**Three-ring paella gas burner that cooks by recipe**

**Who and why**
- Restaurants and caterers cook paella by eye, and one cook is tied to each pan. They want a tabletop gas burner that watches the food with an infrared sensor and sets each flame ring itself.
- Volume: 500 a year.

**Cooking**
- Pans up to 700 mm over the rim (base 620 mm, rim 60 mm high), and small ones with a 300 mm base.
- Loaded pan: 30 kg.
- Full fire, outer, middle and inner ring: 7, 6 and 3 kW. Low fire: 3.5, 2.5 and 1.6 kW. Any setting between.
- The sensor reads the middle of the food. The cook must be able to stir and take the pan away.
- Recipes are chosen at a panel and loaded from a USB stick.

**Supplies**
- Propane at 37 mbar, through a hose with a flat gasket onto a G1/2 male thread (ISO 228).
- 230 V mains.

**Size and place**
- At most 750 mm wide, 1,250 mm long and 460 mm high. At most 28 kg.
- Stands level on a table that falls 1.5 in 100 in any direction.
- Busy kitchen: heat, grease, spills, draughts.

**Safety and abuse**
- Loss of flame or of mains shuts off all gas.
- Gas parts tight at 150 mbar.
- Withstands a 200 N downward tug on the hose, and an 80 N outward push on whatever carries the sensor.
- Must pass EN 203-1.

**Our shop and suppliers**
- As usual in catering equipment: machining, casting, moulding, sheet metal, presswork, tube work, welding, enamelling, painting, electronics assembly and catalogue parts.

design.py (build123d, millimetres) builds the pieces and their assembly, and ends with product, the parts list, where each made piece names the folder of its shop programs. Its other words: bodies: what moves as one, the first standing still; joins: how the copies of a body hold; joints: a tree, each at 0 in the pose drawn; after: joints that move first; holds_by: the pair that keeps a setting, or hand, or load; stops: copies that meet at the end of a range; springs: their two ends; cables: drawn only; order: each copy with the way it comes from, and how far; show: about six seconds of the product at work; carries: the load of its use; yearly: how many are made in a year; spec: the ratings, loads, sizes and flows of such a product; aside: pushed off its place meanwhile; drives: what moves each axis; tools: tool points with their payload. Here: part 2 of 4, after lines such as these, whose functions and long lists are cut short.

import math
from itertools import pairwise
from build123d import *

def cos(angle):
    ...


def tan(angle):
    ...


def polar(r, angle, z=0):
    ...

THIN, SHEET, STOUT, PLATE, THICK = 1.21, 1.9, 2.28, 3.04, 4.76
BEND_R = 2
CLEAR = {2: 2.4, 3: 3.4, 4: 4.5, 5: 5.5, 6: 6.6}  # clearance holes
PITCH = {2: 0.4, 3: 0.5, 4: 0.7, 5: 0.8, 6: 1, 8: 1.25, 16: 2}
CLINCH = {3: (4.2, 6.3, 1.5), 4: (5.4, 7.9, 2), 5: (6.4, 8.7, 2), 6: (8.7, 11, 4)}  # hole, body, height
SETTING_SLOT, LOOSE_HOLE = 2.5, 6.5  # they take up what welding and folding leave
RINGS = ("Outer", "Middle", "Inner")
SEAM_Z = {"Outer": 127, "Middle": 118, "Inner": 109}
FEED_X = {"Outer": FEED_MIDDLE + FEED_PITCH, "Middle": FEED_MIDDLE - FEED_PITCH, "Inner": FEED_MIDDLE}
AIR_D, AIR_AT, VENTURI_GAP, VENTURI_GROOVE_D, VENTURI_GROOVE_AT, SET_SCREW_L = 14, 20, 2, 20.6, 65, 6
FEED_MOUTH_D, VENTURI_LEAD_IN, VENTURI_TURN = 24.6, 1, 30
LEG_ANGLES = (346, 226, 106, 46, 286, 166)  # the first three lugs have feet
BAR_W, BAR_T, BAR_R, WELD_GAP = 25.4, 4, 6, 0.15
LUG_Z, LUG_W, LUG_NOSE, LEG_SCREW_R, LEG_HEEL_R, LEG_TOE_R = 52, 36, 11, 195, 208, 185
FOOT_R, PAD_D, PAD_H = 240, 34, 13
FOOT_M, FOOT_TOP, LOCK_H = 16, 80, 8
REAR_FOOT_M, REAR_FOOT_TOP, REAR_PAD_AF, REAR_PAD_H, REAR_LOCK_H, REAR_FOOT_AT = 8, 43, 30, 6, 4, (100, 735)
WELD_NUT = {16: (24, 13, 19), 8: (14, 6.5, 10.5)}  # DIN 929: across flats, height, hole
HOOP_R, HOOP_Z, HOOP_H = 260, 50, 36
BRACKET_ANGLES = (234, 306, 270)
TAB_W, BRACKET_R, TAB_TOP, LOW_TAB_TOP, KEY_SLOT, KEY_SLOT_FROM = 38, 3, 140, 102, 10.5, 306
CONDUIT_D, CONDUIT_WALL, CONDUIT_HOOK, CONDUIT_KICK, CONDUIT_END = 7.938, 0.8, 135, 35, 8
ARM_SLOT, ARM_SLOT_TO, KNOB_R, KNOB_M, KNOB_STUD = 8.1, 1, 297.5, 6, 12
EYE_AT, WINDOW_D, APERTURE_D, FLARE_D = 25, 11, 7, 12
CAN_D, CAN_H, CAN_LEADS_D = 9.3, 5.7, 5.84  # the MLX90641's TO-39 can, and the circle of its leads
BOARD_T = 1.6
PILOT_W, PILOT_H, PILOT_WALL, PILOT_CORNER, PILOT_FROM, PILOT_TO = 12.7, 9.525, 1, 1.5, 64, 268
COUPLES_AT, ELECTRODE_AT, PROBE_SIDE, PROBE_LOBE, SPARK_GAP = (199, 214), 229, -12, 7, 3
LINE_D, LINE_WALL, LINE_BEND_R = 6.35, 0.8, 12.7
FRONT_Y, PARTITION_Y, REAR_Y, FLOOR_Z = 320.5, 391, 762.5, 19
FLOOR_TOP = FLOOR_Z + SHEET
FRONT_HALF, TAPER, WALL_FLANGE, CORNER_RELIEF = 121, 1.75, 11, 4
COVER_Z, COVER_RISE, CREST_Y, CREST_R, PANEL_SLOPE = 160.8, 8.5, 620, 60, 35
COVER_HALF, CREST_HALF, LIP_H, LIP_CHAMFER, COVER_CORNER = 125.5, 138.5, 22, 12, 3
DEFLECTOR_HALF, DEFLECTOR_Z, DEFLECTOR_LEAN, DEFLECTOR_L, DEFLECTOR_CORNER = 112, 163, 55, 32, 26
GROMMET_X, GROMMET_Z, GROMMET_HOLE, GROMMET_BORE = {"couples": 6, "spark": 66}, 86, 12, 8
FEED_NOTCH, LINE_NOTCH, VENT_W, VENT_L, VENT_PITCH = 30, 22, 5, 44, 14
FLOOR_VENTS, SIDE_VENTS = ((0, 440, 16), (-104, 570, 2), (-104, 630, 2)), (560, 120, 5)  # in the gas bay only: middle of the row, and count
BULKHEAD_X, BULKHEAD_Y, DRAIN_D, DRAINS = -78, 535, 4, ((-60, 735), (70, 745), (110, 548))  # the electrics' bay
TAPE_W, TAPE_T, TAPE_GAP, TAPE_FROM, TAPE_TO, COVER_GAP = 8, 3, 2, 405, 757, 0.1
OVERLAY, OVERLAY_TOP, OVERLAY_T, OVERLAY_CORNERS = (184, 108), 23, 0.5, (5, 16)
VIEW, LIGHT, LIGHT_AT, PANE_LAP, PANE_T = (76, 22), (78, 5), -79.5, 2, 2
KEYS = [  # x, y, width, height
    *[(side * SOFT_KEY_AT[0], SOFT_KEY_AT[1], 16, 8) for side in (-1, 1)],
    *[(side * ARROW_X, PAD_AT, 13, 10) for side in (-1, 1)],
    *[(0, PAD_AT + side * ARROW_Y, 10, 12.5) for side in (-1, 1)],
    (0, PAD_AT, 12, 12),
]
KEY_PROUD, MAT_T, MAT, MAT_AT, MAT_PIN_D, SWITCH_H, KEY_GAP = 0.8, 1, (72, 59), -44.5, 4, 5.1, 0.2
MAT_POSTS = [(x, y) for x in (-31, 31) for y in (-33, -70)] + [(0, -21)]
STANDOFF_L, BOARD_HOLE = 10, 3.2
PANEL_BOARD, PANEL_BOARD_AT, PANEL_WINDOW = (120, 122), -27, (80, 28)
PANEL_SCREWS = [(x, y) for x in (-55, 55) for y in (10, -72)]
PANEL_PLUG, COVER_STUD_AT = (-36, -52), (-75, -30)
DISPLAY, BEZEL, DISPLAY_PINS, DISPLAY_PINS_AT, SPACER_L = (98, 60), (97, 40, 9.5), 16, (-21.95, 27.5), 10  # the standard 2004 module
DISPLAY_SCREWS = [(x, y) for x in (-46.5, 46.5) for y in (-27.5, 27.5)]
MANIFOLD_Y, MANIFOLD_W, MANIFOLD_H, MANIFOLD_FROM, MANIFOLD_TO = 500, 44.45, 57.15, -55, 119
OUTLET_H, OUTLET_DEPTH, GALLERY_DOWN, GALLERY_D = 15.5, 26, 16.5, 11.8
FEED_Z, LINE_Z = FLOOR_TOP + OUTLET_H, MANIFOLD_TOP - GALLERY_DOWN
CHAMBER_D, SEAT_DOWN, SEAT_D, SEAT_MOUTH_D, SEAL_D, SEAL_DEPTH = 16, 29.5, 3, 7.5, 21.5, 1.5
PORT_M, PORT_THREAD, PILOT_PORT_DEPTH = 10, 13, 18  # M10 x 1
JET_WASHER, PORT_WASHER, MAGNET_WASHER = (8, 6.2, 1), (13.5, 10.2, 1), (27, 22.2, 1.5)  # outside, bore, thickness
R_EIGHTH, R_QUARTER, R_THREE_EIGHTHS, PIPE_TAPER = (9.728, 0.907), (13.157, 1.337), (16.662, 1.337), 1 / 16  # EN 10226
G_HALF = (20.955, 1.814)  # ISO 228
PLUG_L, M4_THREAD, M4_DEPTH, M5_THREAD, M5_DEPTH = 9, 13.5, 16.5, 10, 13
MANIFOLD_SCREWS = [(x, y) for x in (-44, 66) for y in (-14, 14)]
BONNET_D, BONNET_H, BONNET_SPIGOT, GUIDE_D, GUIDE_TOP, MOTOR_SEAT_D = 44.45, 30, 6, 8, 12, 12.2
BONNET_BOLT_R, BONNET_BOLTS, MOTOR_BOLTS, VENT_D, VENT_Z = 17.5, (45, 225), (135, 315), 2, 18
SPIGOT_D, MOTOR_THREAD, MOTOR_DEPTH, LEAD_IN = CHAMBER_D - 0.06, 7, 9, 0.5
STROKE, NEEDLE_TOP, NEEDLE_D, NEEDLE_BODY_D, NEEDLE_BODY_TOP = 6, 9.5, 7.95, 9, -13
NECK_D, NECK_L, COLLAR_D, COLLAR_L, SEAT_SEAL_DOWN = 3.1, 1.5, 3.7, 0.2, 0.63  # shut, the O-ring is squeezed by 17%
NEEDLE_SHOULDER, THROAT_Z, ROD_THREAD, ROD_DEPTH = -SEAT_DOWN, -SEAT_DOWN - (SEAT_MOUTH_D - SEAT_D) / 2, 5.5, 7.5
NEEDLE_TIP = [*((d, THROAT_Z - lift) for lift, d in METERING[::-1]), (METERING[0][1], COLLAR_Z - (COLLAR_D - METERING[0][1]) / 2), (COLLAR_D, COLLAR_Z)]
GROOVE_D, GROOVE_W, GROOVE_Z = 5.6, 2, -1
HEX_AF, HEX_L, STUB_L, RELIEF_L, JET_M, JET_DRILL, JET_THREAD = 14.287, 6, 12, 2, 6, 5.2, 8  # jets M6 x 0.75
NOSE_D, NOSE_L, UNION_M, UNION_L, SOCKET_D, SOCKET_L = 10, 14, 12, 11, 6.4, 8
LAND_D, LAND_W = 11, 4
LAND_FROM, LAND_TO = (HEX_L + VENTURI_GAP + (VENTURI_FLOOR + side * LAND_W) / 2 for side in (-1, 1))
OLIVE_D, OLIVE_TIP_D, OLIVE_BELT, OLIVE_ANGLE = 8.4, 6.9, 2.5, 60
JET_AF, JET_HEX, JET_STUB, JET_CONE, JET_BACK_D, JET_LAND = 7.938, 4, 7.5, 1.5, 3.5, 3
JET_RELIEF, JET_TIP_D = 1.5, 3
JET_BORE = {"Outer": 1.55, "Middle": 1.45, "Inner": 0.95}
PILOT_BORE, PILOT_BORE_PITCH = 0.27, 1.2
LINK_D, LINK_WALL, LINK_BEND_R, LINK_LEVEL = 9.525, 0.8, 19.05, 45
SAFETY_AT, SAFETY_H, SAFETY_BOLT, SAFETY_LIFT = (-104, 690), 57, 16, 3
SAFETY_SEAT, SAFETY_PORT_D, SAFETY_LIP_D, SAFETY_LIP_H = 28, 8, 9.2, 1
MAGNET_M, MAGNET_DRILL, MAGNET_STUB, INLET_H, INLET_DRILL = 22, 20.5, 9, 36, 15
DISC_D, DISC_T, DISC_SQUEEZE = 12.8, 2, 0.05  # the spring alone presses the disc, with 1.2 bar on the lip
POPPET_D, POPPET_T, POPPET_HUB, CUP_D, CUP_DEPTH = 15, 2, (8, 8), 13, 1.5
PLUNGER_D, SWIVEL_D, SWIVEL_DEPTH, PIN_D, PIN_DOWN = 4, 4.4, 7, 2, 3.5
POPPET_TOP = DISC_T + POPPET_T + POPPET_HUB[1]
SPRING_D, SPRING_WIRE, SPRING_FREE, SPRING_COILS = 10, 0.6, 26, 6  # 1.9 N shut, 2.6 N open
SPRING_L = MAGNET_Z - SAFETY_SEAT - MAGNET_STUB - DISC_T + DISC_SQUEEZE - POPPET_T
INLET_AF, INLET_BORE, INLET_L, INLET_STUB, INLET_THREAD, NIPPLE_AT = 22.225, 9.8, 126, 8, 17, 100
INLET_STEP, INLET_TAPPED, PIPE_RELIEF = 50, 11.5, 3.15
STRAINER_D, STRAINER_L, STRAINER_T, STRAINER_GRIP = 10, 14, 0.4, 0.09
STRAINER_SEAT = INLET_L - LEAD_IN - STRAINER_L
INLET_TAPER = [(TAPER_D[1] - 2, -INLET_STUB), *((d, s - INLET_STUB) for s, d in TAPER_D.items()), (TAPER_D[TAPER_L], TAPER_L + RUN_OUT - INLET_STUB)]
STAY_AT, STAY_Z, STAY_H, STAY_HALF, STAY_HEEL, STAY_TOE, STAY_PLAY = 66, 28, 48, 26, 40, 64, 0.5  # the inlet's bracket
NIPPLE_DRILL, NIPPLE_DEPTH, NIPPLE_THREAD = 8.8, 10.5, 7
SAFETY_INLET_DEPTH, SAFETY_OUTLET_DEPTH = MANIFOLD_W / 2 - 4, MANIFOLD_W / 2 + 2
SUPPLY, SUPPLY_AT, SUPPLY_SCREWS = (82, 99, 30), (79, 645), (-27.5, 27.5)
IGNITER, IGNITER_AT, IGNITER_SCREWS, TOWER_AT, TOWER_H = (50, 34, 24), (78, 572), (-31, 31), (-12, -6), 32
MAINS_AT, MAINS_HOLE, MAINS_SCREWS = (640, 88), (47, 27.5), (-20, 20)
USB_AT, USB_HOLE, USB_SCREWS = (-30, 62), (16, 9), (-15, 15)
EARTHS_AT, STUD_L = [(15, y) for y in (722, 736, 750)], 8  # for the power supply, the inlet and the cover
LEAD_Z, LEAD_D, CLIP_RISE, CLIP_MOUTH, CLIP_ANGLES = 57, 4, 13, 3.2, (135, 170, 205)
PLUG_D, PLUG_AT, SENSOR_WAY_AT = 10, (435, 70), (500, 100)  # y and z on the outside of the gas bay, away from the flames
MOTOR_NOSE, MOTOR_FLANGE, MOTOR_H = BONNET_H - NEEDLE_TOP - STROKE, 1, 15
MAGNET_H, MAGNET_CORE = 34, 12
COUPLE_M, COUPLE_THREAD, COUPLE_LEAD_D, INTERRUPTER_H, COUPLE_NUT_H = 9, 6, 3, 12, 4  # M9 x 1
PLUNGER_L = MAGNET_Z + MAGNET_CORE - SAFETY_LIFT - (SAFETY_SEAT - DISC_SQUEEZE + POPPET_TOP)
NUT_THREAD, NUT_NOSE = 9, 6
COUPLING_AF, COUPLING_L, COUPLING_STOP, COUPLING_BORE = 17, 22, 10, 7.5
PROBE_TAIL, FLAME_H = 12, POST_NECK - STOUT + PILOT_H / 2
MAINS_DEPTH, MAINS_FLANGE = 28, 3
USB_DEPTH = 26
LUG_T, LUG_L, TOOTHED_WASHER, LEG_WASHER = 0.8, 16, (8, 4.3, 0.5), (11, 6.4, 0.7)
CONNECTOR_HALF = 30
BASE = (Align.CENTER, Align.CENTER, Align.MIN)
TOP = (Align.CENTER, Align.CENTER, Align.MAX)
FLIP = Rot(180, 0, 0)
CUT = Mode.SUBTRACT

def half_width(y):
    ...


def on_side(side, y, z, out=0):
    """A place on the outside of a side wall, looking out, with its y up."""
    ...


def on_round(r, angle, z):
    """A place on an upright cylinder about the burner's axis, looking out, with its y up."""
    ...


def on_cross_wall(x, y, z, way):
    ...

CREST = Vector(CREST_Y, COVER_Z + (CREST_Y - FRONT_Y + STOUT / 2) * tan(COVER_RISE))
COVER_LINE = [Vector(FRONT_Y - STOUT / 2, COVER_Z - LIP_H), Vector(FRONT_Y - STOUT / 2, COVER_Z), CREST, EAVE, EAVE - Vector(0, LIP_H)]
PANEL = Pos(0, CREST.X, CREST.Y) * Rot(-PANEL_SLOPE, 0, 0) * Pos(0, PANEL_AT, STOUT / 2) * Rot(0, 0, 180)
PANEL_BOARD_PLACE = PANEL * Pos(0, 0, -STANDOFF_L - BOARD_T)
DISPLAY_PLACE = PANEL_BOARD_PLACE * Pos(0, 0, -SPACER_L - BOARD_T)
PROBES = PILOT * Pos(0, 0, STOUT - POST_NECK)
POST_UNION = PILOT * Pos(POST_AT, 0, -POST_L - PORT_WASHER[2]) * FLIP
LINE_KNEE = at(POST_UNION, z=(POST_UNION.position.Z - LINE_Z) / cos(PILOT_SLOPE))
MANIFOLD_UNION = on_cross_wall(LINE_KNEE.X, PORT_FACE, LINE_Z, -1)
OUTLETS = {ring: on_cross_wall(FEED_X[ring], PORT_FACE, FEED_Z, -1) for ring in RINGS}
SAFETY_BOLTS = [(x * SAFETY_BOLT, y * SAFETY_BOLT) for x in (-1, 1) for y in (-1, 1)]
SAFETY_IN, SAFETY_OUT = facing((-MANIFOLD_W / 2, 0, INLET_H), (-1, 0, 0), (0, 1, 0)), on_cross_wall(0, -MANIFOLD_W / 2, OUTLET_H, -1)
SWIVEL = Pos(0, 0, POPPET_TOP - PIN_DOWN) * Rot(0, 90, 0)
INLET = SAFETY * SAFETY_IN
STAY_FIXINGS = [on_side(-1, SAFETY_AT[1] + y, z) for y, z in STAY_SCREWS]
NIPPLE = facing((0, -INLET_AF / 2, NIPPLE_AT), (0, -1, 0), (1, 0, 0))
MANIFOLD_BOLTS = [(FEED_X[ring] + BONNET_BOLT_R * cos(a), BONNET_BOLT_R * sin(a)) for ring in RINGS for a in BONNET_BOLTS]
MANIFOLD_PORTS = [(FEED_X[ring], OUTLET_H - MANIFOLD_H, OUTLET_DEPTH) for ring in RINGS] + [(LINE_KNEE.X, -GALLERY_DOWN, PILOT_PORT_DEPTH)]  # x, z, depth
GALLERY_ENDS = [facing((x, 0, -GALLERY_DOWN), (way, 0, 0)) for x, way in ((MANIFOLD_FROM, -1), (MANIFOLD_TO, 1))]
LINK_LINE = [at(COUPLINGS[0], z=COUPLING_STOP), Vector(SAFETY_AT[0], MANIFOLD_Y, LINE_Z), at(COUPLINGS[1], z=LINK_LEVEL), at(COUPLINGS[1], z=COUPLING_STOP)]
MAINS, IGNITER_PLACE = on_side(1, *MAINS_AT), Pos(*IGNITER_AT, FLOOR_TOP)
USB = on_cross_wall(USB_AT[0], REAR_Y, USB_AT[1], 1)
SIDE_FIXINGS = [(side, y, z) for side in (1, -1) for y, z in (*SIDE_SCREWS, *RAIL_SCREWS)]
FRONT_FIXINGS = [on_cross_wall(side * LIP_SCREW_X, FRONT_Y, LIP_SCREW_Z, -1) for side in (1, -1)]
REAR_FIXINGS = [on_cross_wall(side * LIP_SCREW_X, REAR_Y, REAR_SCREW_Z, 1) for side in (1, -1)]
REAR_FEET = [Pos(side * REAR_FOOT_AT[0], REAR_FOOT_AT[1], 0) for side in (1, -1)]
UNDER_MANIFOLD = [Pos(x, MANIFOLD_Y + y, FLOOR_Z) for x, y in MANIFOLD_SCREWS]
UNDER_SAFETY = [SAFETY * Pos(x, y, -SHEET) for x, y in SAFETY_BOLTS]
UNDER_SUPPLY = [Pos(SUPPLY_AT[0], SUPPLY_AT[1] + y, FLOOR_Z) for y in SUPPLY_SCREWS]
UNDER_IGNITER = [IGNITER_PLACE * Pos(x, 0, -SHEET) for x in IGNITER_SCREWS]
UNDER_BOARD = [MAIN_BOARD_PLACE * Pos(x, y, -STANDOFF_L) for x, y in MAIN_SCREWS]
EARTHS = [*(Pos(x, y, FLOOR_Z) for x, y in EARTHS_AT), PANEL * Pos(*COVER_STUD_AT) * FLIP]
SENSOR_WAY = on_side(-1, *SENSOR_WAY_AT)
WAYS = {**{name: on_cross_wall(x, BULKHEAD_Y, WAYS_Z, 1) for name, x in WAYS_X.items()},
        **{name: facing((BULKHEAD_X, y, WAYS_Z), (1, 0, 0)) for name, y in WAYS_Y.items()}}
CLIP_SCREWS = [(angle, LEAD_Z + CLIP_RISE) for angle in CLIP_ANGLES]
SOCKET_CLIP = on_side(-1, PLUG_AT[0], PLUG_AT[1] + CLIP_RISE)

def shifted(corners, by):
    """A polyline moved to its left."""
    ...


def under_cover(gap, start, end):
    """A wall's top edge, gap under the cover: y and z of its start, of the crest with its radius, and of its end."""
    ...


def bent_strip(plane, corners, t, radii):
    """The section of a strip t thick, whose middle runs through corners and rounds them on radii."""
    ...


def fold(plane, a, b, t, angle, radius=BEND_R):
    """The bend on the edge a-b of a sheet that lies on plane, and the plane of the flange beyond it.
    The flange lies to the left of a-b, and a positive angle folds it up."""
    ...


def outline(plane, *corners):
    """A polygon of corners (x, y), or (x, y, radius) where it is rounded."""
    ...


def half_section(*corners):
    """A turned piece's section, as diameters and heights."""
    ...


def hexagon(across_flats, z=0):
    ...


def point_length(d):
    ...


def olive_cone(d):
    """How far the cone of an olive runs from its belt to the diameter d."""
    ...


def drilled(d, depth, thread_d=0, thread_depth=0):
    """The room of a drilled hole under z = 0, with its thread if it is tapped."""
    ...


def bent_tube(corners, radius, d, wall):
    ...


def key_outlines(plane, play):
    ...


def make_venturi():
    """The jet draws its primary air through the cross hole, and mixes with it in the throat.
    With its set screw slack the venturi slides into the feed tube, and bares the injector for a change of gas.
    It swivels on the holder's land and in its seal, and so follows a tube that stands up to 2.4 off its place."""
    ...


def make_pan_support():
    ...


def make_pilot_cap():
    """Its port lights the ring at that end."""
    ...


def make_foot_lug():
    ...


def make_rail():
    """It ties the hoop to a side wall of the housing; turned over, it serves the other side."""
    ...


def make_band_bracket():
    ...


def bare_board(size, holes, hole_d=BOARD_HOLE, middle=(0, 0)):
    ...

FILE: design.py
def make_panel_board():
    """The display stands behind it, and is seen through its window."""
    with BuildPart() as board:
        add(bare_board(PANEL_BOARD, PANEL_SCREWS + DISPLAY_SCREWS, middle=(0, PANEL_BOARD_AT)))
        with BuildSketch():
            RectangleRounded(*PANEL_WINDOW, 2)
        extrude(amount=BOARD_T, mode=CUT)
    return board.part


# ---------------------------------------------------------------- housing
def make_tray():
    """Its rear corners are welded shut. Only the gas bay has vents; behind the partition the side walls leave room for the cover's seal."""
    t, floor, corner = SHEET, Plane.XY.offset(FLOOR_Z), BEND_R + SHEET
    back, past = REAR_Y - corner - CORNER_RELIEF, corner + CORNER_RELIEF - 0.4
    front_x, back_x = (half_width(y) - corner / cos(TAPER) for y in (FRONT_Y, back))
    rear_x, rear_y, ear = back_x - CORNER_RELIEF, REAR_Y - corner, CORNER_RELIEF + BEND_R - 0.4
    side_bend, side = fold(floor, (back_x, back), (front_x, FRONT_Y), t, 90)
    rear_bend, rear = fold(floor, (-rear_x, rear_y), (rear_x, rear_y), t, 90)
    sill, length, step, end = FLOOR_Z + corner, (back - FRONT_Y) / cos(TAPER), TAPE_FROM - 1, back + past * cos(TAPER)
    *sealed, eave = under_cover(TAPE_GAP, step, end)
    edge = [(*under_cover(COVER_GAP, FRONT_Y + 0.3, end)[0], 3), under_cover(COVER_GAP, step, end)[0], *sealed, (*eave, 3)]
    top = [((back - y) / cos(TAPER), z - sill, *radius) for y, z, *radius in edge]
    rear_h = top[-1][1]
    with BuildPart() as tray:
        add(side_bend)
        extrude(outline(side, (0, 0), (length, 0), *top, (-past, CORNER_RELIEF + 2)), t, dir=side.z_dir)
        mirror(about=Plane.YZ)
        with BuildSketch(Plane(on_side(-1, *SIDE_VENTS[:2]))):
            with GridLocations(VENT_PITCH, 0, SIDE_VENTS[2], 1):
                SlotOverall(VENT_L, VENT_W, rotation=90)
        extrude(amount=2 * t, both=True, mode=CUT)
        extrude(outline(floor, (-front_x, FRONT_Y), (front_x, FRONT_Y), (back_x, back), (rear_x, rear_y), (-rear_x, rear_y), (-back_x, back)), t, dir=(0, 0, 1))
        add(rear_bend)
        extrude(outline(rear, (0, 0), (2 * rear_x, 0), (2 * rear_x + ear, ear), (2 * rear_x + ear, rear_h), (-ear, rear_h), (-ear, ear)), t, dir=rear.z_dir)
        with BuildSketch(floor):  # primary air comes in, and spilt propane sinks out
            for x, y, count in FLOOR_VENTS:
                with Locations((x, y)):
                    with GridLocations(VENT_PITCH, 0, count, 1):
                        SlotOverall(VENT_L, VENT_W, rotation=90)
            with Locations(*DRAINS):
                Circle(DRAIN_D / 2)
        extrude(amount=t, mode=CUT)
        for d, places in (
            (CLINCH[5][0], [on_side(*fixing) for fixing in SIDE_FIXINGS] + REAR_FIXINGS + STAY_FIXINGS),
            (CLINCH[4][0], UNDER_IGNITER + [SOCKET_CLIP]),
            (GROMMET_HOLE, [SENSOR_WAY]),
            (CLINCH[3][0], UNDER_BOARD + [MAINS * Pos(0, y) for y in MAINS_SCREWS]),
            (CLEAR[5], UNDER_MANIFOLD + UNDER_SAFETY),
            (CLEAR[3], UNDER_SUPPLY + [USB * Pos(x, 0) for x in USB_SCREWS]),
            (4, EARTHS[:-1]),
            (WELD_NUT[REAR_FOOT_M][2], [foot * Pos(0, 0, FLOOR_Z) for foot in REAR_FEET]),
            (INLET_AF + 5, [on_side(-1, INLET.position.Y, INLET.position.Z)]),
        ):
            with Locations(*places):
                Cylinder(d / 2, 3 * t, mode=CUT)
        for place, size in ((MAINS, MAINS_HOLE), (USB, USB_HOLE)):
            with BuildSketch(Plane(place)):
                RectangleRounded(*size, 1)
            extrude(amount=2 * t, both=True, mode=CUT)
    return tray.part


def make_cross_wall(y, top, nuts=()):
    """A wall across the tray, with a flange on each side and ways for tubes and leads."""
    t, plane = SHEET, Plane(on_cross_wall(0, y, 0, 1))
    half = half_width(y) - t / cos(TAPER) - (BEND_R + t) * tan(45 - TAPER / 2)
    low, high = FLOOR_TOP + BEND_R + 1, top - 2
    bend, flange = fold(plane, (half, high), (half, low), t, 90 - TAPER)
    with BuildPart() as wall:
        add(bend)
        extrude(outline(flange, (0, 0), (high - low, 0), (high - low, WALL_FLANGE, 2), (0, WALL_FLANGE, 2)), t, dir=flange.z_dir)
        mirror(about=Plane.YZ)
        with BuildSketch(plane):
            with Locations((0, (FLOOR_TOP + top) / 2)):
                Rectangle(2 * half, top - FLOOR_TOP)
            with Locations(*[(-x, FLOOR_TOP) for x in FEED_X.values()]):
                SlotCenterToCenter(2 * OUTLET_H, FEED_NOTCH, rotation=90, mode=CUT)
            with Locations((-LINE_KNEE.X, (FEED_Z + LINE_Z) / 2)):
                SlotCenterToCenter(LINE_Z - FEED_Z, LINE_NOTCH, rotation=90, mode=CUT)
            with Locations(*[(-x, GROMMET_Z) for x in GROMMET_X.values()]):
                Circle(GROMMET_HOLE / 2, mode=CUT)
        extrude(amount=t)
        for nut in nuts:
            with Locations(nut):
                Cylinder(CLINCH[5][0] / 2, 3 * t, mode=CUT)
    return wall.part


def make_front_wall():
    return make_cross_wall(FRONT_Y, COVER_Z - 2.7, FRONT_FIXINGS)


def make_partition():
    return make_cross_wall(PARTITION_Y, COVER_Z + (PARTITION_Y - FRONT_Y) * tan(COVER_RISE) - 2)


def make_bulkhead():
    """It walls the electrics off from the gas train. Seam sealer closes its joints with the tray."""
    t, corner, face = SHEET, BEND_R + SHEET, Plane(on_cross_wall(0, BULKHEAD_Y, 0, 1))
    wall_end, leg_end = corner * tan(45 - TAPER / 2) + t / cos(TAPER) - half_width(BULKHEAD_Y), -BULKHEAD_X - corner
    start, length = BULKHEAD_Y + corner, REAR_Y - t - BULKHEAD_Y - 2 * corner
    (_, top), (crest_y, crest_z, crest_r), (_, eave) = under_cover(TAPE_GAP, BULKHEAD_Y + t / 2, start + length)
    low, side_h, rear_h = FLOOR_TOP + BEND_R + 1, top - FLOOR_TOP - 2 * corner, eave - FLOOR_TOP - 3 * corner
    side_bend, side = fold(face, (wall_end, low), (wall_end, low + side_h), t, 90 - TAPER)
    leg_bend, leg = fold(face, (leg_end, top), (leg_end, FLOOR_TOP), t, 90)
    rear_bend, rear = fold(leg, (top - low - rear_h, length), (top - low, length), t, 90)
    with BuildPart() as bulkhead:
        extrude(outline(face, (wall_end, FLOOR_TOP), (leg_end, FLOOR_TOP), (leg_end, top), (wall_end, top)), t, dir=face.z_dir)
        add(leg_bend)
        extrude(outline(leg, (0, 0), (top - FLOOR_TOP, 0), (top - FLOOR_TOP, length), (top - eave, length), (top - crest_z, crest_y - start, crest_r)), t, dir=leg.z_dir)
        for bend, flange, height in ((side_bend, side, side_h), (rear_bend, rear, rear_h)):
            add(bend)
            extrude(outline(flange, (0, 0), (height, 0), (height, WALL_FLANGE, 2), (0, WALL_FLANGE, 2)), t, dir=flange.z_dir)
        with Locations(*WAYS.values()):
            Cylinder(GROMMET_HOLE / 2, 3 * t, mode=CUT)
    return bulkhead.part


def make_inlet_bracket():
    """Its hexagon hole carries the inlet pipe, and keeps the torque of the hose's nut off the taper thread."""
    def on_wall(y):
        return on_side(-1, SAFETY_AT[1] + y, 0, PLATE / 2).position

    web = INLET * Pos(0, 0, STAY_AT)
    crown = [Vector(web.position.X, SAFETY_AT[1] + side * STAY_HALF) for side in (-1, 1)]
    line = [on_wall(-STAY_TOE), on_wall(-STAY_HEEL), *crown, on_wall(STAY_HEEL), on_wall(STAY_TOE)]
    with BuildPart() as bracket:
        extrude(bent_strip(Plane.XY.offset(STAY_Z), line, PLATE, BRACKET_R + PLATE / 2), STAY_H, dir=(0, 0, 1))
        fillet(bracket.edges().filter_by(lambda edge: abs(edge.length - PLATE) < 1e-3), BRACKET_R)
        with BuildSketch(Plane(web)):
            RegularPolygon((INLET_AF + STAY_PLAY) / 2, 6, major_radius=False)
        extrude(amount=PLATE, both=True, mode=CUT)
        with Locations(*STAY_FIXINGS):
            Cylinder(LOOSE_HOLE / 2, 3 * PLATE, mode=CUT)
    return bracket.part


def pane_size(opening, play=0):
    return [size + 2 * (PANE_LAP + play) for size in opening]


def make_cover():
    t, lip_r, lip_half = STOUT, BEND_R + STOUT / 2, FRONT_HALF - 1
    roof = Plane(Pos(0, *tuple(COVER_LINE[1])[:2]) * Rot(COVER_RISE, 0, 0))
    eaves = lip_r * tan(45 - COVER_RISE / 2) + t / 2
    widest = (CREST - COVER_LINE[1]).length - CREST_R * tan((COVER_RISE + PANEL_SLOPE) / 2) - t
    hem = COVER_Z - LIP_H
    with BuildPart() as cover:
        extrude(bent_strip(Plane.YZ, COVER_LINE, t, [lip_r, CREST_R, lip_r]), CREST_HALF, both=True)
        fillet(cover.edges().filter_by(Axis.Y).group_by(Axis.Z)[0], COVER_CORNER)
        for side in (1, -1):
            extrude(outline(roof, *[(side * x, *rest) for x, *rest in (
                (lip_half, -LIP_H), (lip_half, eaves), (COVER_HALF, eaves, COVER_CORNER), (CREST_HALF, widest), (CREST_HALF + 5, widest), (CREST_HALF + 5, -LIP_H))]),
                2 * LIP_H, both=True, mode=CUT)
            extrude(outline(Plane.XZ.offset(-FRONT_Y), (side * lip_half, hem), (side * lip_half, hem + LIP_CHAMFER), (side * (lip_half - LIP_CHAMFER), hem)),
                    t, dir=(0, -1, 0), mode=CUT)
        with BuildSketch(Plane(PANEL)):
            RectangleRounded(*pane_size(VIEW, 0.2), 2.2)
            with Locations((0, LIGHT_AT)):
                RectangleRounded(*pane_size(LIGHT, 0.2), 2.2)
            with Locations(*PANEL_SCREWS):
                Circle(CLINCH[3][0] / 2)
            with Locations(COVER_STUD_AT):
                Circle(4 / 2)
        extrude(amount=-t, mode=CUT)
        extrude(key_outlines(Plane(PANEL), 0.5), -t, mode=CUT)
        with Locations(*FRONT_FIXINGS, *REAR_FIXINGS):
            Cylinder(LOOSE_HOLE / 2, 3 * t, mode=CUT)
    return cover.part


def make_deflector():
    """It turns the hot air that leaves the pan's edge up and away from the cover."""
    t, face = SHEET, Plane(on_cross_wall(0, FRONT_Y - STOUT - SHEET, 0, 1))
    low, half = COVER_Z - LIP_H + 2, DEFLECTOR_HALF
    high = DEFLECTOR_Z - (BEND_R + t / 2) * tan(DEFLECTOR_LEAN / 2)
    bend, blade = fold(face, (-half, high), (half, high), t, DEFLECTOR_LEAN)
    with BuildPart() as deflector:
        extrude(outline(face, (-half + 4, low, 4), (half - 4, low, 4), (half, high), (-half, high)), t, dir=face.z_dir)
        add(bend)
        extrude(outline(blade, (0, 0), (2 * half, 0), (2 * half, DEFLECTOR_L, DEFLECTOR_CORNER), (0, DEFLECTOR_L, DEFLECTOR_CORNER)), t, dir=blade.z_dir)
        with Locations(*FRONT_FIXINGS):
            Cylinder(LOOSE_HOLE / 2, 6 * t, mode=CUT)
    return deflector.part


def make_overlay():
    half, low, (small, large) = OVERLAY[0] / 2, OVERLAY_TOP - OVERLAY[1], OVERLAY_CORNERS
    with BuildPart() as overlay:
        with BuildSketch():
            add(outline(Plane.XY, (-half, low, large), (half, low, large), (half, OVERLAY_TOP, small), (-half, OVERLAY_TOP, small)))
            RectangleRounded(*VIEW, 1.5, mode=CUT)
            with Locations((0, LIGHT_AT)):
                SlotOverall(*LIGHT, mode=CUT)
        extrude(amount=OVERLAY_T)
        extrude(key_outlines(Plane.XY, 0.25), OVERLAY_T, mode=CUT)
    return overlay.part


def pane(opening):
    with BuildPart() as sheet:
        with BuildSketch():
            RectangleRounded(*pane_size(opening), 2)
        extrude(amount=PANE_T)
    return sheet.part


def make_display_pane():
    return pane(VIEW)


def make_light_bar():
    return pane(LIGHT)


def make_key_mat():
    """Seven keys on one web, which its posts press against the cover; each key's pin stands on a switch."""
    room = STANDOFF_L - STOUT
    with BuildPart() as mat:
        with BuildSketch():
            with Locations((0, MAT_AT)):
                RectangleRounded(*MAT, 4)
        extrude(amount=-MAT_T)
        extrude(key_outlines(Plane.XY, 0), STOUT + OVERLAY_T + KEY_PROUD)
        fillet(mat.edges().group_by(Axis.Z)[-1], 0.6)
        with Locations(*[key[:2] for key in KEYS]):
            Cylinder(MAT_PIN_D / 2, room - SWITCH_H - KEY_GAP, align=TOP)
        with Locations(*MAT_POSTS):
            Cylinder(MAT_PIN_D / 2, room + 0.3, align=TOP)
    return mat.part


# ---------------------------------------------------------------- gas train
def make_manifold():
    """Gas enters the gallery at one end, and runs through the three valve chambers. Each seat leads down to an outlet in the front face."""
    length = MANIFOLD_TO - MANIFOLD_FROM
    with BuildPart() as block:
        with Locations(((MANIFOLD_FROM + MANIFOLD_TO) / 2, 0, 0)):
            Box(length, MANIFOLD_W, MANIFOLD_H, align=TOP)
        with Locations(*[(x, 0, 0) for x in FEED_X.values()]):
            CounterBoreHole(CHAMBER_D / 2, SEAL_D / 2, SEAL_DEPTH, SEAT_DOWN)
        with Locations(*[(x, 0, -SEAT_DOWN) for x in FEED_X.values()]):
            CounterSinkHole(SEAT_D / 2, SEAT_MOUTH_D / 2, MANIFOLD_H - OUTLET_H - SEAT_DOWN, 90)
        with Locations(*MANIFOLD_BOLTS):
            add(drilled(4 - PITCH[4], M4_DEPTH, 4, M4_THREAD), mode=CUT)
        for x, z, depth in MANIFOLD_PORTS:
            with Locations(on_cross_wall(x, -MANIFOLD_W / 2, z, -1)):
                add(drilled(PORT_M - 1, depth, PORT_M, PORT_THREAD), mode=CUT)
        with Locations(GALLERY_ENDS[0]):
            Hole(GALLERY_D / 2, length)
        with Locations(*GALLERY_ENDS):
            Hole(R_QUARTER[0] / 2, PLUG_L + 2)
        with Locations(*[Pos(x, y, -MANIFOLD_H) * FLIP for x, y in MANIFOLD_SCREWS]):
            add(drilled(5 - PITCH[5], M5_DEPTH, 5, M5_THREAD), mode=CUT)
    return block.part


def make_bonnet():
    """It guides the needle and carries the actuator; the room between them is vented."""
    with BuildPart() as bonnet:
        revolve(half_section(
            (GUIDE_D + 2 * LEAD_IN, -BONNET_SPIGOT), (SPIGOT_D - 2 * LEAD_IN, -BONNET_SPIGOT), (SPIGOT_D, LEAD_IN - BONNET_SPIGOT), (SPIGOT_D, 0),
            (BONNET_D, 0), (BONNET_D, BONNET_H - LEAD_IN), (BONNET_D - 2 * LEAD_IN, BONNET_H), (MOTOR_SEAT_D, BONNET_H), (MOTOR_SEAT_D, GUIDE_TOP),
            (GUIDE_D, GUIDE_TOP), (GUIDE_D, LEAD_IN - BONNET_SPIGOT)), Axis.Z)
        with Locations(*[polar(BONNET_BOLT_R, angle, BONNET_H) for angle in BONNET_BOLTS]):
            Hole(CLEAR[4] / 2, BONNET_H)
        with Locations(*[polar(BONNET_BOLT_R, angle, BONNET_H) for angle in MOTOR_BOLTS]):
            add(drilled(3 - PITCH[3], MOTOR_DEPTH, 3, MOTOR_THREAD), mode=CUT)
        with Locations(on_round(0, 270, VENT_Z)):
            Cylinder(VENT_D / 2, BONNET_D, align=BASE, mode=CUT)
    return bonnet.part


def make_needle():
    """Its shoulder stops on the chamber's floor, and shuts the O-ring on its neck into the seat's cone; the taper under it meters the gas."""
    with BuildPart() as needle:
        revolve(half_section(
            (0, NEEDLE_TIP[0][1]), *NEEDLE_TIP, (COLLAR_D, NEEDLE_SHOULDER - NECK_L), (NECK_D, NEEDLE_SHOULDER - NECK_L), (NECK_D, NEEDLE_SHOULDER),
            (NEEDLE_BODY_D, NEEDLE_SHOULDER), (NEEDLE_BODY_D, NEEDLE_BODY_TOP), (NEEDLE_D, NEEDLE_BODY_TOP),
            (NEEDLE_D, GROOVE_Z - GROOVE_W / 2), (GROOVE_D, GROOVE_Z - GROOVE_W / 2), (GROOVE_D, GROOVE_Z + GROOVE_W / 2), (NEEDLE_D, GROOVE_Z + GROOVE_W / 2),
            (NEEDLE_D, NEEDLE_TOP - LEAD_IN), (NEEDLE_D - 2 * LEAD_IN, NEEDLE_TOP), (0, NEEDLE_TOP)), Axis.Z)
        with Locations((0, 0, NEEDLE_TOP)):
            add(drilled(3 - PITCH[3], ROD_DEPTH, 3, ROD_THREAD), mode=CUT)
    return needle.part


def male_thread(d, pitch, shoulder, tip, relief=RELIEF_L):
    """The corners of a thread from its shoulder to its tip, with a relief and a chamfer."""
    way, root = math.copysign(1, tip - shoulder), round(d - 1.4 * pitch, 1)
    return [(root, shoulder), (root, shoulder + way * relief), (d, shoulder + way * relief), (d, tip - way * (d - root) / 2), (root, tip)]


def hex_fitting(across_flats, section):
    """A piece turned from hexagon bar."""
    low, high = min(z for _, z in section), max(z for _, z in section)
    with BuildPart() as fitting:
        extrude(hexagon(across_flats, low), high - low)
        revolve(half_section(*section), Axis.Z, mode=Mode.INTERSECT)
    return fitting.part


def make_injector_holder():
    """The venturi swivels on the narrow land of its nose."""
    tip, over = HEX_L + NOSE_L, 2 * HEX_AF
    return hex_fitting(HEX_AF, [
        (JET_DRILL, -STUB_L), *male_thread(PORT_M, 1, 0, -STUB_L)[::-1], (over, 0), (over, HEX_L), (NOSE_D, HEX_L),
        (NOSE_D, LAND_FROM), (LAND_D, LAND_FROM), (LAND_D, LAND_TO), (NOSE_D, LAND_TO + (LAND_D - NOSE_D) / 2), (NOSE_D, tip - LEAD_IN),
        (NOSE_D - 2 * LEAD_IN, tip), (JET_M, tip), (JET_M, tip - JET_THREAD), (JET_DRILL, tip - JET_THREAD)])


def injector(bore):
    tip, over = JET_HEX + JET_CONE, 2 * JET_AF
    return hex_fitting(JET_AF, [
        (JET_BACK_D, -JET_STUB), *male_thread(JET_M, 0.75, 0, -JET_STUB, JET_RELIEF)[::-1], (over, 0), (over, JET_HEX), (JET_TIP_D + 2 * JET_CONE, JET_HEX),
        (JET_TIP_D, tip), (bore, tip), (bore, tip - JET_LAND + point_length(JET_BACK_D - bore)), (JET_BACK_D, tip - JET_LAND)])


def make_outer_injector():
    return injector(JET_BORE["Outer"])


def make_middle_injector():
    return injector(JET_BORE["Middle"])


def make_inner_injector():
    return injector(JET_BORE["Inner"])


def make_pilot_union():
    """The olive seats in its cone. One stands in the manifold; the other, under the pilot, carries the jet."""
    tip, over = HEX_L + UNION_L, 2 * HEX_AF
    return hex_fitting(HEX_AF, [
        (JET_M, -STUB_L), *male_thread(PORT_M, 1, 0, -STUB_L)[::-1], (over, 0), (over, HEX_L), *male_thread(UNION_M, 1, HEX_L, tip),
        (OLIVE_D, tip), (SOCKET_D, tip - olive_cone(SOCKET_D)), (SOCKET_D, tip - SOCKET_L), (JET_DRILL, tip - SOCKET_L), (JET_DRILL, JET_THREAD - STUB_L), (JET_M, JET_THREAD - STUB_L)])


def make_inlet_pipe():
    """R3/8 into the safety valve; G1/2 with a flat face for the hose's nut and gasket; a seat for the strainer; a tapping for the test nipple."""
    over, shoulder = 2 * INLET_AF, INLET_L - INLET_THREAD
    with BuildPart() as pipe:
        add(hex_fitting(INLET_AF, [
            (SAFETY_PORT_D, -INLET_STUB), *INLET_TAPER, (over, INLET_TAPER[-1][1]), (over, shoulder), *male_thread(*G_HALF, shoulder, INLET_L, PIPE_RELIEF),
            (STRAINER_D + 2 * LEAD_IN, INLET_L), (STRAINER_D, INLET_L - LEAD_IN), (STRAINER_D, STRAINER_SEAT), (INLET_BORE, STRAINER_SEAT),
            (INLET_BORE, INLET_STEP), (SAFETY_PORT_D, INLET_STEP - point_length(INLET_BORE - SAFETY_PORT_D))]))
        with Locations(NIPPLE):
            add(drilled(NIPPLE_DRILL, NIPPLE_DEPTH, R_EIGHTH[0], NIPPLE_THREAD), mode=CUT)
    return pipe.part


def make_link_tube():
    return bent_tube(LINK_LINE, LINK_BEND_R, LINK_D, LINK_WALL)


def make_safety_body():
    """Gas enters over the seat, and so helps the spring. The lip is narrow enough to sink into the disc."""
    with BuildPart() as body:
        Box(MANIFOLD_W, MANIFOLD_W, SAFETY_H, align=BASE)
        with Locations((0, 0, SAFETY_H)):
            CounterBoreHole(MAGNET_DRILL / 2, MAGNET_M / 2, MAGNET_STUB + 2, SAFETY_H - SAFETY_SEAT + SAFETY_LIP_H)
        with Locations((0, 0, SAFETY_SEAT)):
            Cylinder(SAFETY_LIP_D / 2, SAFETY_LIP_H, align=TOP)
            Hole(SAFETY_PORT_D / 2, SAFETY_SEAT - OUTLET_H)
        with Locations(SAFETY_IN):
            CounterBoreHole(INLET_DRILL / 2, R_THREE_EIGHTHS[0] / 2, INLET_TAPPED, SAFETY_INLET_DEPTH)
        with Locations(SAFETY_OUT):
            add(drilled(GALLERY_D, SAFETY_OUTLET_DEPTH, R_QUARTER[0], PLUG_L + 2), mode=CUT)
        with Locations(*[Pos(x, y) * FLIP for x, y in SAFETY_BOLTS]):
            add(drilled(5 - PITCH[5], M5_DEPTH, 5, M5_THREAD), mode=CUT)
    return body.part

def make_poppet():
    """The disc is bonded in its cup. It hangs on the plunger by a pin with play, so that the spring lays it flat on the lip."""
    with BuildPart() as poppet:
        revolve(half_section(
            (0, DISC_T), (CUP_D, DISC_T), (CUP_D, DISC_T - CUP_DEPTH), (POPPET_D, DISC_T - CUP_DEPTH), (POPPET_D, DISC_T + POPPET_T),
            (POPPET_HUB[0], DISC_T + POPPET_T), (POPPET_HUB[0], POPPET_TOP - LEAD_IN), (POPPET_HUB[0] - 2 * LEAD_IN, POPPET_TOP), (0, POPPET_TOP)), Axis.Z)
        with Locations((0, 0, POPPET_TOP)):
            add(drilled(SWIVEL_D, SWIVEL_DEPTH), mode=CUT)
        with Locations(SWIVEL):
            Cylinder(PIN_D / 2, POPPET_D, mode=CUT)
    return poppet.part


def sleeve(d, bore, length):
    with BuildPart() as piece:
        Cylinder(d / 2, length, align=BASE)
        Cylinder(bore / 2, length, align=BASE, mode=CUT)
    return piece.part


def make_valve_disc():
    with BuildPart() as disc:
        Cylinder(DISC_D / 2, DISC_T, align=BASE)
    return disc.part


def make_valve_spring():
    return sleeve(SPRING_D, SPRING_D - 2 * SPRING_WIRE, SPRING_L)


# ---------------------------------------------------------------- standard parts
def shank(m, length):
    return [(0, -length), (m - PITCH[m], -length), (m, PITCH[m] / 2 - length), (m, 0)]


def make_button_screw(m, length):
    """ISO 7380"""
    d, k, key = {3: (5.7, 1.65, 2), 4: (7.6, 2.2, 2.5), 5: (9.5, 2.75, 3)}[m]
    with BuildPart() as screw:
        with BuildSketch(Plane.XZ):
            with BuildLine():
                Polyline((key * 0.65, k), (0, k), *[(w / 2, z) for w, z in shank(m, length)], (d / 2, 0), (d / 2, 0.15 * k))
                RadiusArc((key * 0.65, k), (d / 2, 0.15 * k), 0.6 * d)
            make_face()
        revolve(axis=Axis.Z)
        extrude(hexagon(key, k), -0.6 * k, mode=CUT)
    return screw.part


def make_cap_screw(m, length):
    """ISO 4762"""
    d, key = {2: (3.8, 1.5), 3: (5.5, 2.5), 4: (7, 3), 6: (10, 5)}[m]
    with BuildPart() as screw:
        revolve(half_section(*shank(m, length), (d, 0), (d, 0.9 * m), (0.9 * d, m), (0, m)), Axis.Z)
        extrude(hexagon(key, m), -0.55 * m, mode=CUT)
    return screw.part


def make_set_screw(m, length):
    """ISO 4026"""
    with BuildPart() as screw:
        revolve(half_section(*shank(m, length), (0, 0)), Axis.Z)
        extrude(hexagon(m / 2), -0.4 * length, mode=CUT)
    return screw.part


def make_nut(m, across_flats, height):
    with BuildPart() as nut:
        extrude(hexagon(across_flats), height)
        Hole(m / 2)
    return nut.part


def make_weld_nut(m):
    across_flats, height, hole = WELD_NUT[m]
    with BuildPart() as nut:
        extrude(hexagon(across_flats), height)
        Cylinder((hole - 0.2) / 2, 1, align=TOP)
        Hole(m / 2)
    return nut.part


def make_clinch_nut(m):
    hole, d, height = CLINCH[m]
    with BuildPart() as nut:
        revolve(half_section((m, -0.9), (hole, -0.9), (hole, 0), (d, 0), (d, height), (m, height)), Axis.Z)
    return nut.part


def make_earth_stud():
    with BuildPart() as stud:
        Cylinder(4 / 2, STUD_L, align=BASE)
    return stud.part


def make_o_ring(bore, cord):
    with BuildPart() as ring:
        Torus((bore + cord) / 2, cord / 2)
    return ring.part


# ---------------------------------------------------------------- bought units
def make_foot_pad():
    with BuildPart() as pad:
        Cylinder(PAD_D / 2, PAD_H, align=BASE)
        fillet(pad.edges().filter_by(GeomType.CIRCLE), 1)
        with Locations((0, 0, PAD_H)):
            Hole(FOOT_M / 2, PAD_H / 2)
    return pad.part


def make_rear_pad():
    """A spanner reaches it under the floor."""
    with BuildPart() as pad:
        extrude(hexagon(REAR_PAD_AF), REAR_PAD_H)
        with Locations((0, 0, REAR_PAD_H)):
            Hole(REAR_FOOT_M / 2, REAR_PAD_H / 2)
    return pad.part


def make_foot_stem(m, pad_height, top):
    with BuildPart() as stem:
        with Locations((0, 0, pad_height / 2)):
            Cylinder(m / 2, top - pad_height / 2, align=BASE)
        chamfer(stem.edges().sort_by(Axis.Z)[-1], PITCH[m] / 2)
    return stem.part


def make_star_knob():
    with BuildPart() as knob:
        with BuildSketch(Plane.XY.offset(8)):
            Circle(16)
            with PolarLocations(18, 6):
                Circle(5.5, mode=CUT)
        extrude(amount=10)
        Cylinder(8, 8, align=BASE)
        Cylinder(KNOB_M / 2, KNOB_STUD, align=TOP)
    return knob.part


def make_window():
    with BuildPart() as window:
        Cone(APERTURE_D / 2, WINDOW_D / 2, (WINDOW_D - APERTURE_D) / 2, align=TOP)
    return window.part


def make_infrared_sensor():
    with BuildPart() as can:
        Cylinder(CAN_D / 2, CAN_H, align=BASE)
        with Locations((0, 0, CAN_H)):
            Hole(2, 0.4)
    return can.part


def make_display():
    """Its board, the bezel with the glass, and a stacking header that is as high as the spacers."""
    with BuildPart() as display:
        add(bare_board(DISPLAY, DISPLAY_SCREWS))
        with Locations((0, 0, BOARD_T)):
            Box(*BEZEL, align=BASE)
        with Locations((*DISPLAY_PINS_AT, BOARD_T)):
            Box(2.54 * DISPLAY_PINS, 2.54, SPACER_L, align=BASE)
    return display.part


def make_cover_seal():
    """Foam tape under the cover, along both side walls and the bulkhead."""
    down, half, middle = (STOUT + TAPE_T) / 2, TAPE_W / 2, SHEET / 2
    with BuildPart() as seal:
        extrude(bent_strip(Plane.YZ, shifted(COVER_LINE, -down)[1:4], TAPE_T, CREST_R - down), CREST_HALF, both=True)
        with BuildSketch():
            for side in (1, -1):
                Polygon(*[(side * (half_width(y) - middle + x), y) for x, y in ((-half, TAPE_FROM), (half, TAPE_FROM), (half, TAPE_TO), (-half, TAPE_TO))][::side], align=None)
            with Locations((0, BULKHEAD_Y + middle)):
                Rectangle(2 * half_width(BULKHEAD_Y), TAPE_W)
            with Locations((BULKHEAD_X + middle, (BULKHEAD_Y + TAPE_TO) / 2)):
                Rectangle(TAPE_W, TAPE_TO - BULKHEAD_Y)
        extrude(amount=CREST.Y, mode=Mode.INTERSECT)
    return seal.part


def make_actuator():
    """A can-stack stepper whose rotor is the nut of a lead screw; the sleeve keeps the rod from turning.
    A Hall switch on its tail closes while the rod is right out, and the valve shut."""
    with BuildPart() as case:
        revolve(half_section((4.1, -MOTOR_NOSE), (9, -MOTOR_NOSE), (9, -2), (12, -2), (12, 0), (26, 0), (26, MOTOR_H), (10, MOTOR_H),
                             (10, MOTOR_H + 10), (0, MOTOR_H + 10), (0, MOTOR_H + 8), (4.1, MOTOR_H + 8)), Axis.Z)
        with BuildSketch():
            SlotCenterToCenter(2 * BONNET_BOLT_R, 8, rotation=MOTOR_BOLTS[0])
            Circle(6, mode=CUT)
            with PolarLocations(BONNET_BOLT_R, 2, MOTOR_BOLTS[0]):
                Circle(CLEAR[3] / 2, mode=CUT)
        extrude(amount=MOTOR_FLANGE)
        with Locations((0, 15, MOTOR_H / 2)):
            Box(8, 6, 8)
        with Locations((0, 7, MOTOR_H)):
            Box(6, 6, 9, align=BASE)
    return case.part


def make_rod(length):
    """An output rod with its M3 tip under z = 0."""
    with BuildPart() as rod:
        Cylinder(4 / 2, length, align=BASE)
        Cylinder(3 / 2, ROD_THREAD - 1, align=TOP)
    return rod.part


def make_magnet_unit():
    """The pick-up coil's lead leaves at its side; the holding coil ends in the thermocouple port on top."""
    with BuildPart() as unit:
        extrude(hexagon(27), 6)
        Cylinder(MAGNET_M / 2, MAGNET_STUB, align=TOP)
        Cylinder(12, MAGNET_H, align=BASE)
        with Locations((0, 13, MAGNET_H - 8)):
            Box(14, 6, 8)
        with Locations((0, 0, MAGNET_CORE)):
            Cylinder((PLUNGER_D + 0.1) / 2, MAGNET_CORE + MAGNET_STUB, align=TOP, mode=CUT)
        with Locations((0, 0, MAGNET_H)):
            Hole(COUPLE_M / 2, COUPLE_THREAD + 1)
    return unit.part


def make_plunger():
    with BuildPart() as plunger:
        with Locations((0, 0, POPPET_TOP + PLUNGER_L)):
            Cylinder(PLUNGER_D / 2, PLUNGER_L + SWIVEL_DEPTH - 1, align=TOP)
        with Locations(SWIVEL):
            Cylinder((PIN_D + 0.2) / 2, POPPET_D, mode=CUT)
    return plunger.part


def make_interrupter():
    """It leads the core of the thermocouple's coaxial lead out through two soldered wires."""
    with BuildPart() as interrupter:
        extrude(hexagon(13), INTERRUPTER_H)
        Cylinder(COUPLE_M / 2, COUPLE_THREAD, align=TOP)
        with Locations((7, 0, INTERRUPTER_H / 4)):
            Box(4, 7, 5)
        with Locations((0, 0, INTERRUPTER_H)):
            Hole(COUPLE_M / 2, COUPLE_THREAD + 1)
    return interrupter.part


def make_couple_nut():
    with BuildPart() as nut:
        extrude(hexagon(10), COUPLE_NUT_H)
        Cylinder(COUPLE_M / 2, COUPLE_THREAD, align=TOP)
        Hole((COUPLE_LEAD_D + 0.2) / 2)
    return nut.part


def make_strainer():
    with BuildPart() as strainer:
        Cylinder((STRAINER_D + STRAINER_GRIP) / 2, STRAINER_L, align=TOP)
        Cylinder(STRAINER_D / 2 - STRAINER_T, STRAINER_L - STRAINER_T, align=TOP, mode=CUT)
        with PolarLocations(3, 6):
            Hole(2.6 / 2)
    return strainer.part


def make_gallery_plug():
    with BuildPart() as plug:
        Cylinder(R_QUARTER[0] / 2, PLUG_L, align=TOP)
        extrude(hexagon(7), -5, mode=CUT)
    return plug.part


def make_test_nipple():
    with BuildPart() as nipple:
        revolve(half_section((0, -5), (R_EIGHTH[0], -5), (R_EIGHTH[0], 0), (7, 0), (7, 9), (8.5, 10), (7, 13.5), (4, 15), (0, 15)), Axis.Z)
        extrude(hexagon(11), 4)
    return nipple.part


def make_pilot_jet():
    with BuildPart() as jet:
        extrude(hexagon(7), JET_HEX)
        Cylinder(JET_M / 2, JET_STUB, align=TOP)
        with Locations((0, 0, JET_HEX - 1)):
            Cylinder(JET_BACK_D / 2, JET_HEX + JET_STUB, align=TOP, mode=CUT)
        with GridLocations(PILOT_BORE_PITCH, 0, 2, 1):
            Hole(PILOT_BORE / 2)
    return jet.part


def make_olive():
    """For 1/4 inch tube; its origin, like the nut's, is the tip of the union."""
    cone = olive_cone(OLIVE_TIP_D)
    with BuildPart() as olive:
        revolve(half_section((LINE_D, -cone), (OLIVE_TIP_D, -cone), (OLIVE_D, 0), (OLIVE_D, OLIVE_BELT), (OLIVE_TIP_D, OLIVE_BELT + cone), (LINE_D, OLIVE_BELT + cone)), Axis.Z)
    return olive.part


def make_compression_nut():
    bore, room = LINE_D + 0.15, OLIVE_D + 0.4
    with BuildPart() as nut:
        extrude(hexagon(14, -NUT_THREAD), NUT_THREAD + NUT_NOSE)
        revolve(half_section((0, -NUT_THREAD), (UNION_M, -NUT_THREAD), (UNION_M, 1.5), (room, 1.5), (room, OLIVE_BELT + olive_cone(room)),
                             (bore, OLIVE_BELT + olive_cone(bore)), (bore, NUT_NOSE), (0, NUT_NOSE)), Axis.Z, mode=CUT)
    return nut.part


def make_coupling():
    """A male compression coupling with its nut and olive."""
    over = 2 * COUPLING_AF
    return hex_fitting(COUPLING_AF, [
        (COUPLING_BORE, -PLUG_L), (R_QUARTER[0], -PLUG_L), (R_QUARTER[0], 1.5), (over, 1.5), (over, 7), (14, 7), (14, 9), (over, 9), (over, COUPLING_L),
        (LINK_D, COUPLING_L), (LINK_D, COUPLING_STOP), (COUPLING_BORE, COUPLING_STOP)])


def make_thermocouple():
    with BuildPart() as probe:
        revolve(half_section((0, -PROBE_TAIL), (4, -PROBE_TAIL), (4, -STOUT - 3), (JET_M, -STOUT - 3), (JET_M, 6), (4.6, 6), (4.6, FLAME_H - 9), (3, FLAME_H - 7), (3, FLAME_H), (1, FLAME_H + 2), (0, FLAME_H + 2)), Axis.Z)
        extrude(hexagon(8, -STOUT), -3)
    return probe.part


def make_electrode():
    with BuildPart() as electrode:
        revolve(half_section((0, -PROBE_TAIL), (5, -PROBE_TAIL), (5, -STOUT - 3), (JET_M, -STOUT - 3), (JET_M, 6), (4.6, 6), (4.6, FLAME_H - 6), (2, FLAME_H - 6), (2, FLAME_H + 1), (0, FLAME_H + 1)), Axis.Z)
        extrude(hexagon(8, -STOUT), -3)
        with Locations(Pos(0, 0, FLAME_H) * Rot(-90, 0, 0)):
            Cylinder(0.8, -PROBE_SIDE - PILOT_W / 2 - SPARK_GAP, align=BASE)
    return electrode.part


def make_power_supply():
    with BuildPart() as supply:
        Box(*SUPPLY, align=BASE)
        with Locations((0, SUPPLY[1] / 2, SUPPLY[2])):
            Box(SUPPLY[0] - 4, 24, 10, align=TOP, mode=CUT)  # over the terminals
        with Locations(*[(0, y, 0) for y in SUPPLY_SCREWS]):
            Hole(3 / 2, 5)
    return supply.part


def make_igniter():
    with BuildPart() as igniter:
        with BuildSketch():
            SlotCenterToCenter(IGNITER_SCREWS[1] - IGNITER_SCREWS[0], 12)
            with Locations(*[(x, 0) for x in IGNITER_SCREWS]):
                Circle(CLEAR[4] / 2, mode=CUT)
        extrude(amount=2.5)
        Box(*IGNITER, align=BASE)
        with Locations(TOWER_AT):
            Cylinder(5, TOWER_H, align=BASE)
    return igniter.part


def make_mains_inlet():
    """IEC 60320 C14, with a fuse drawer and a rocker switch."""
    with BuildPart() as inlet:
        with BuildSketch():
            RectangleRounded(MAINS_HOLE[0] + 4, MAINS_HOLE[1] + 4, 2)
            SlotCenterToCenter(MAINS_SCREWS[1] - MAINS_SCREWS[0], 10, rotation=90)
            with Locations(*[(0, y) for y in MAINS_SCREWS]):
                Circle(CLEAR[3] / 2, mode=CUT)
        extrude(amount=MAINS_FLANGE)
        with BuildSketch():
            RectangleRounded(MAINS_HOLE[0] - 0.5, MAINS_HOLE[1] - 0.5, 1)
        extrude(amount=-MAINS_DEPTH)
        extrude(outline(Plane.XY.offset(MAINS_FLANGE), (-21, -12), (-10, -12), (-5, -7), (-5, 7), (-10, 12), (-21, 12)), 17, dir=(0, 0, -1), mode=CUT)
        with Locations((-15, -7, -14), (-15, 7, -14), (-11, 0, -14)):
            Box(4, 2, 14, align=BASE)
        with Locations((3, 0, MAINS_FLANGE)):
            Box(8, 22, 0.6, align=BASE)
        with Locations(Pos(16, 0, MAINS_FLANGE) * Rot(8, 0, 0)):
            Box(10, 16, 5)
    return inlet.part


def make_usb_socket():
    with BuildPart() as socket:
        with BuildSketch():
            SlotCenterToCenter(USB_SCREWS[1] - USB_SCREWS[0], 11)
        extrude(amount=-7)
        Box(18, 11, USB_DEPTH, align=TOP)
        Box(12.5, 5.1, 9, align=TOP, mode=CUT)  # USB A
        with Locations(*[(x, 0, 0) for x in USB_SCREWS]):
            Hole(3 / 2, 6)
    return socket.part


def make_grommet(bore):
    d, lip = GROMMET_HOLE, 2
    with BuildPart() as grommet:
        revolve(half_section((bore, -lip), (d + 2, -lip), (d + 2, 0), (d, 0), (d, SHEET), (d + 2, SHEET), (d + 2, SHEET + lip), (bore, SHEET + lip)), Axis.Z)
    return grommet.part


def make_conduit_bush():
    bore, seat = LEAD_D + 0.4, CONDUIT_D - 2 * CONDUIT_WALL + 0.2
    with BuildPart() as bush:
        revolve(half_section((bore, -6), (seat, -6), (seat, 0), (CONDUIT_D, 0), (CONDUIT_D, 1.5), (bore, 1.5)), Axis.Z)
    return bush.part


def make_earth_lug():
    with BuildPart() as lug:
        with BuildSketch():
            Circle(4.5)
            Rectangle(LUG_L, 5, align=(Align.MIN, Align.CENTER))
            Circle(4.3 / 2, mode=CUT)
        extrude(amount=LUG_T)
        with Locations((LUG_L - 3, 0, 0)):
            Box(6, 5, 5, align=BASE)
    return lug.part


def make_clip(bore, mouth=0):
    """Its tongue lies on z = 0 under the screw, and its loop runs along x; a lead snaps in through the mouth, if it has one."""
    with BuildPart() as clip:
        with BuildSketch(Plane.YZ):
            with Locations((5, 0)):
                Rectangle(CLIP_RISE + 5, 2, align=(Align.MAX, Align.MIN))
            with Locations((-CLIP_RISE, 1 + bore / 2)):
                Circle(bore / 2 + 0.9)
                Circle(bore / 2, mode=CUT)
                if mouth:
                    Rectangle(mouth, bore, align=(Align.CENTER, Align.MIN), mode=CUT)
        extrude(amount=5, both=True)
        Cylinder(CLEAR[4] / 2, 6, mode=CUT)
    return clip.part


def make_cable_socket():
    with BuildPart() as socket:
        revolve(half_section((0, -CONNECTOR_HALF + 8), (6, -CONNECTOR_HALF + 8), (PLUG_D, -14), (PLUG_D, 8), (8, 8), (8, 1), (0, 1)), Axis.Z)
    return socket.part


def make_cable_plug():
    with BuildPart() as plug:
        revolve(half_section((0, 2), (8, 2), (8, 8), (PLUG_D - 0.4, 8), (PLUG_D - 0.4, 26), (6, CONNECTOR_HALF + 6), (0, CONNECTOR_HALF + 6)), Axis.Z)
    return plug.part


# ---------------------------------------------------------------- assembly
LEGS = [Rot(0, 0, angle) for angle in LEG_ANGLES]
FEET = [leg * Pos(FOOT_R, 0, 0) for leg in LEGS[:3]]
BRACKETS = [Rot(0, 0, angle) for angle in BRACKET_ANGLES]
SEAMS = {ring: Pos(0, 0, SEAM_Z[ring]) for ring in RINGS}
JETS = {ring: OUTLETS[ring] * Pos(0, 0, HEX_L + NOSE_L + JET_WASHER[2]) for ring in RINGS}
PILOT_JET = POST_UNION * Pos(0, 0, -STUB_L - JET_WASHER[2]) * FLIP
VENTURIS = [outlet * Pos(0, 0, HEX_L + VENTURI_GAP) * Rot(0, 0, VENTURI_TURN) for outlet in OUTLETS.values()]  # a straight driver passes the pilot line and the side wall
UNIONS = [POST_UNION, MANIFOLD_UNION]
UNION_TIPS = [union * Pos(0, 0, HEX_L + UNION_L) for union in UNIONS]
PROBE_PLACES = [PROBES * Pos(x, PROBE_SIDE) for x in (*COUPLES_AT, ELECTRODE_AT)]
TOES = [leg * Pos(LEG_SCREW_R, 0, LUG_Z + THICK + BAR_T) for leg in LEGS]
EARTH_LUGS = [*(earth * Pos(0, 0, SHEET) for earth in EARTHS[:-1]), EARTHS[-1] * Pos(0, 0, STOUT) * Rot(0, 0, 90)]
INSIDE = Pos(0, 0, -SHEET) * FLIP  # from the outside of a wall to its inside
CLIPS = [on_round(HOOP_R, *screw) for screw in CLIP_SCREWS]
LEAD_SEALS = [*WAYS.values(), SENSOR_WAY * INSIDE * FLIP]
DISPLAY_FIXINGS = [place * Pos(x, y) for place in (DISPLAY_PLACE * FLIP, PANEL_BOARD_PLACE * Pos(0, 0, BOARD_T)) for x, y in DISPLAY_SCREWS]

if __name__ == "__main__":
    support, venturi, cap, lug, rail, bracket = make_pan_support(), make_venturi(), make_pilot_cap(), make_foot_lug(), make_rail(), make_band_bracket()
    bonnet, needle, holder, union = make_bonnet(), make_needle(), make_injector_holder(), make_pilot_union()
    actuator, rod = make_actuator(), make_rod(MOTOR_NOSE + STROKE + MOTOR_H)
    pad, stem = make_foot_pad(), make_foot_stem(FOOT_M, PAD_H, FOOT_TOP)
    rear_pad, rear_stem = make_rear_pad(), make_foot_stem(REAR_FOOT_M, REAR_PAD_H, REAR_FOOT_TOP)
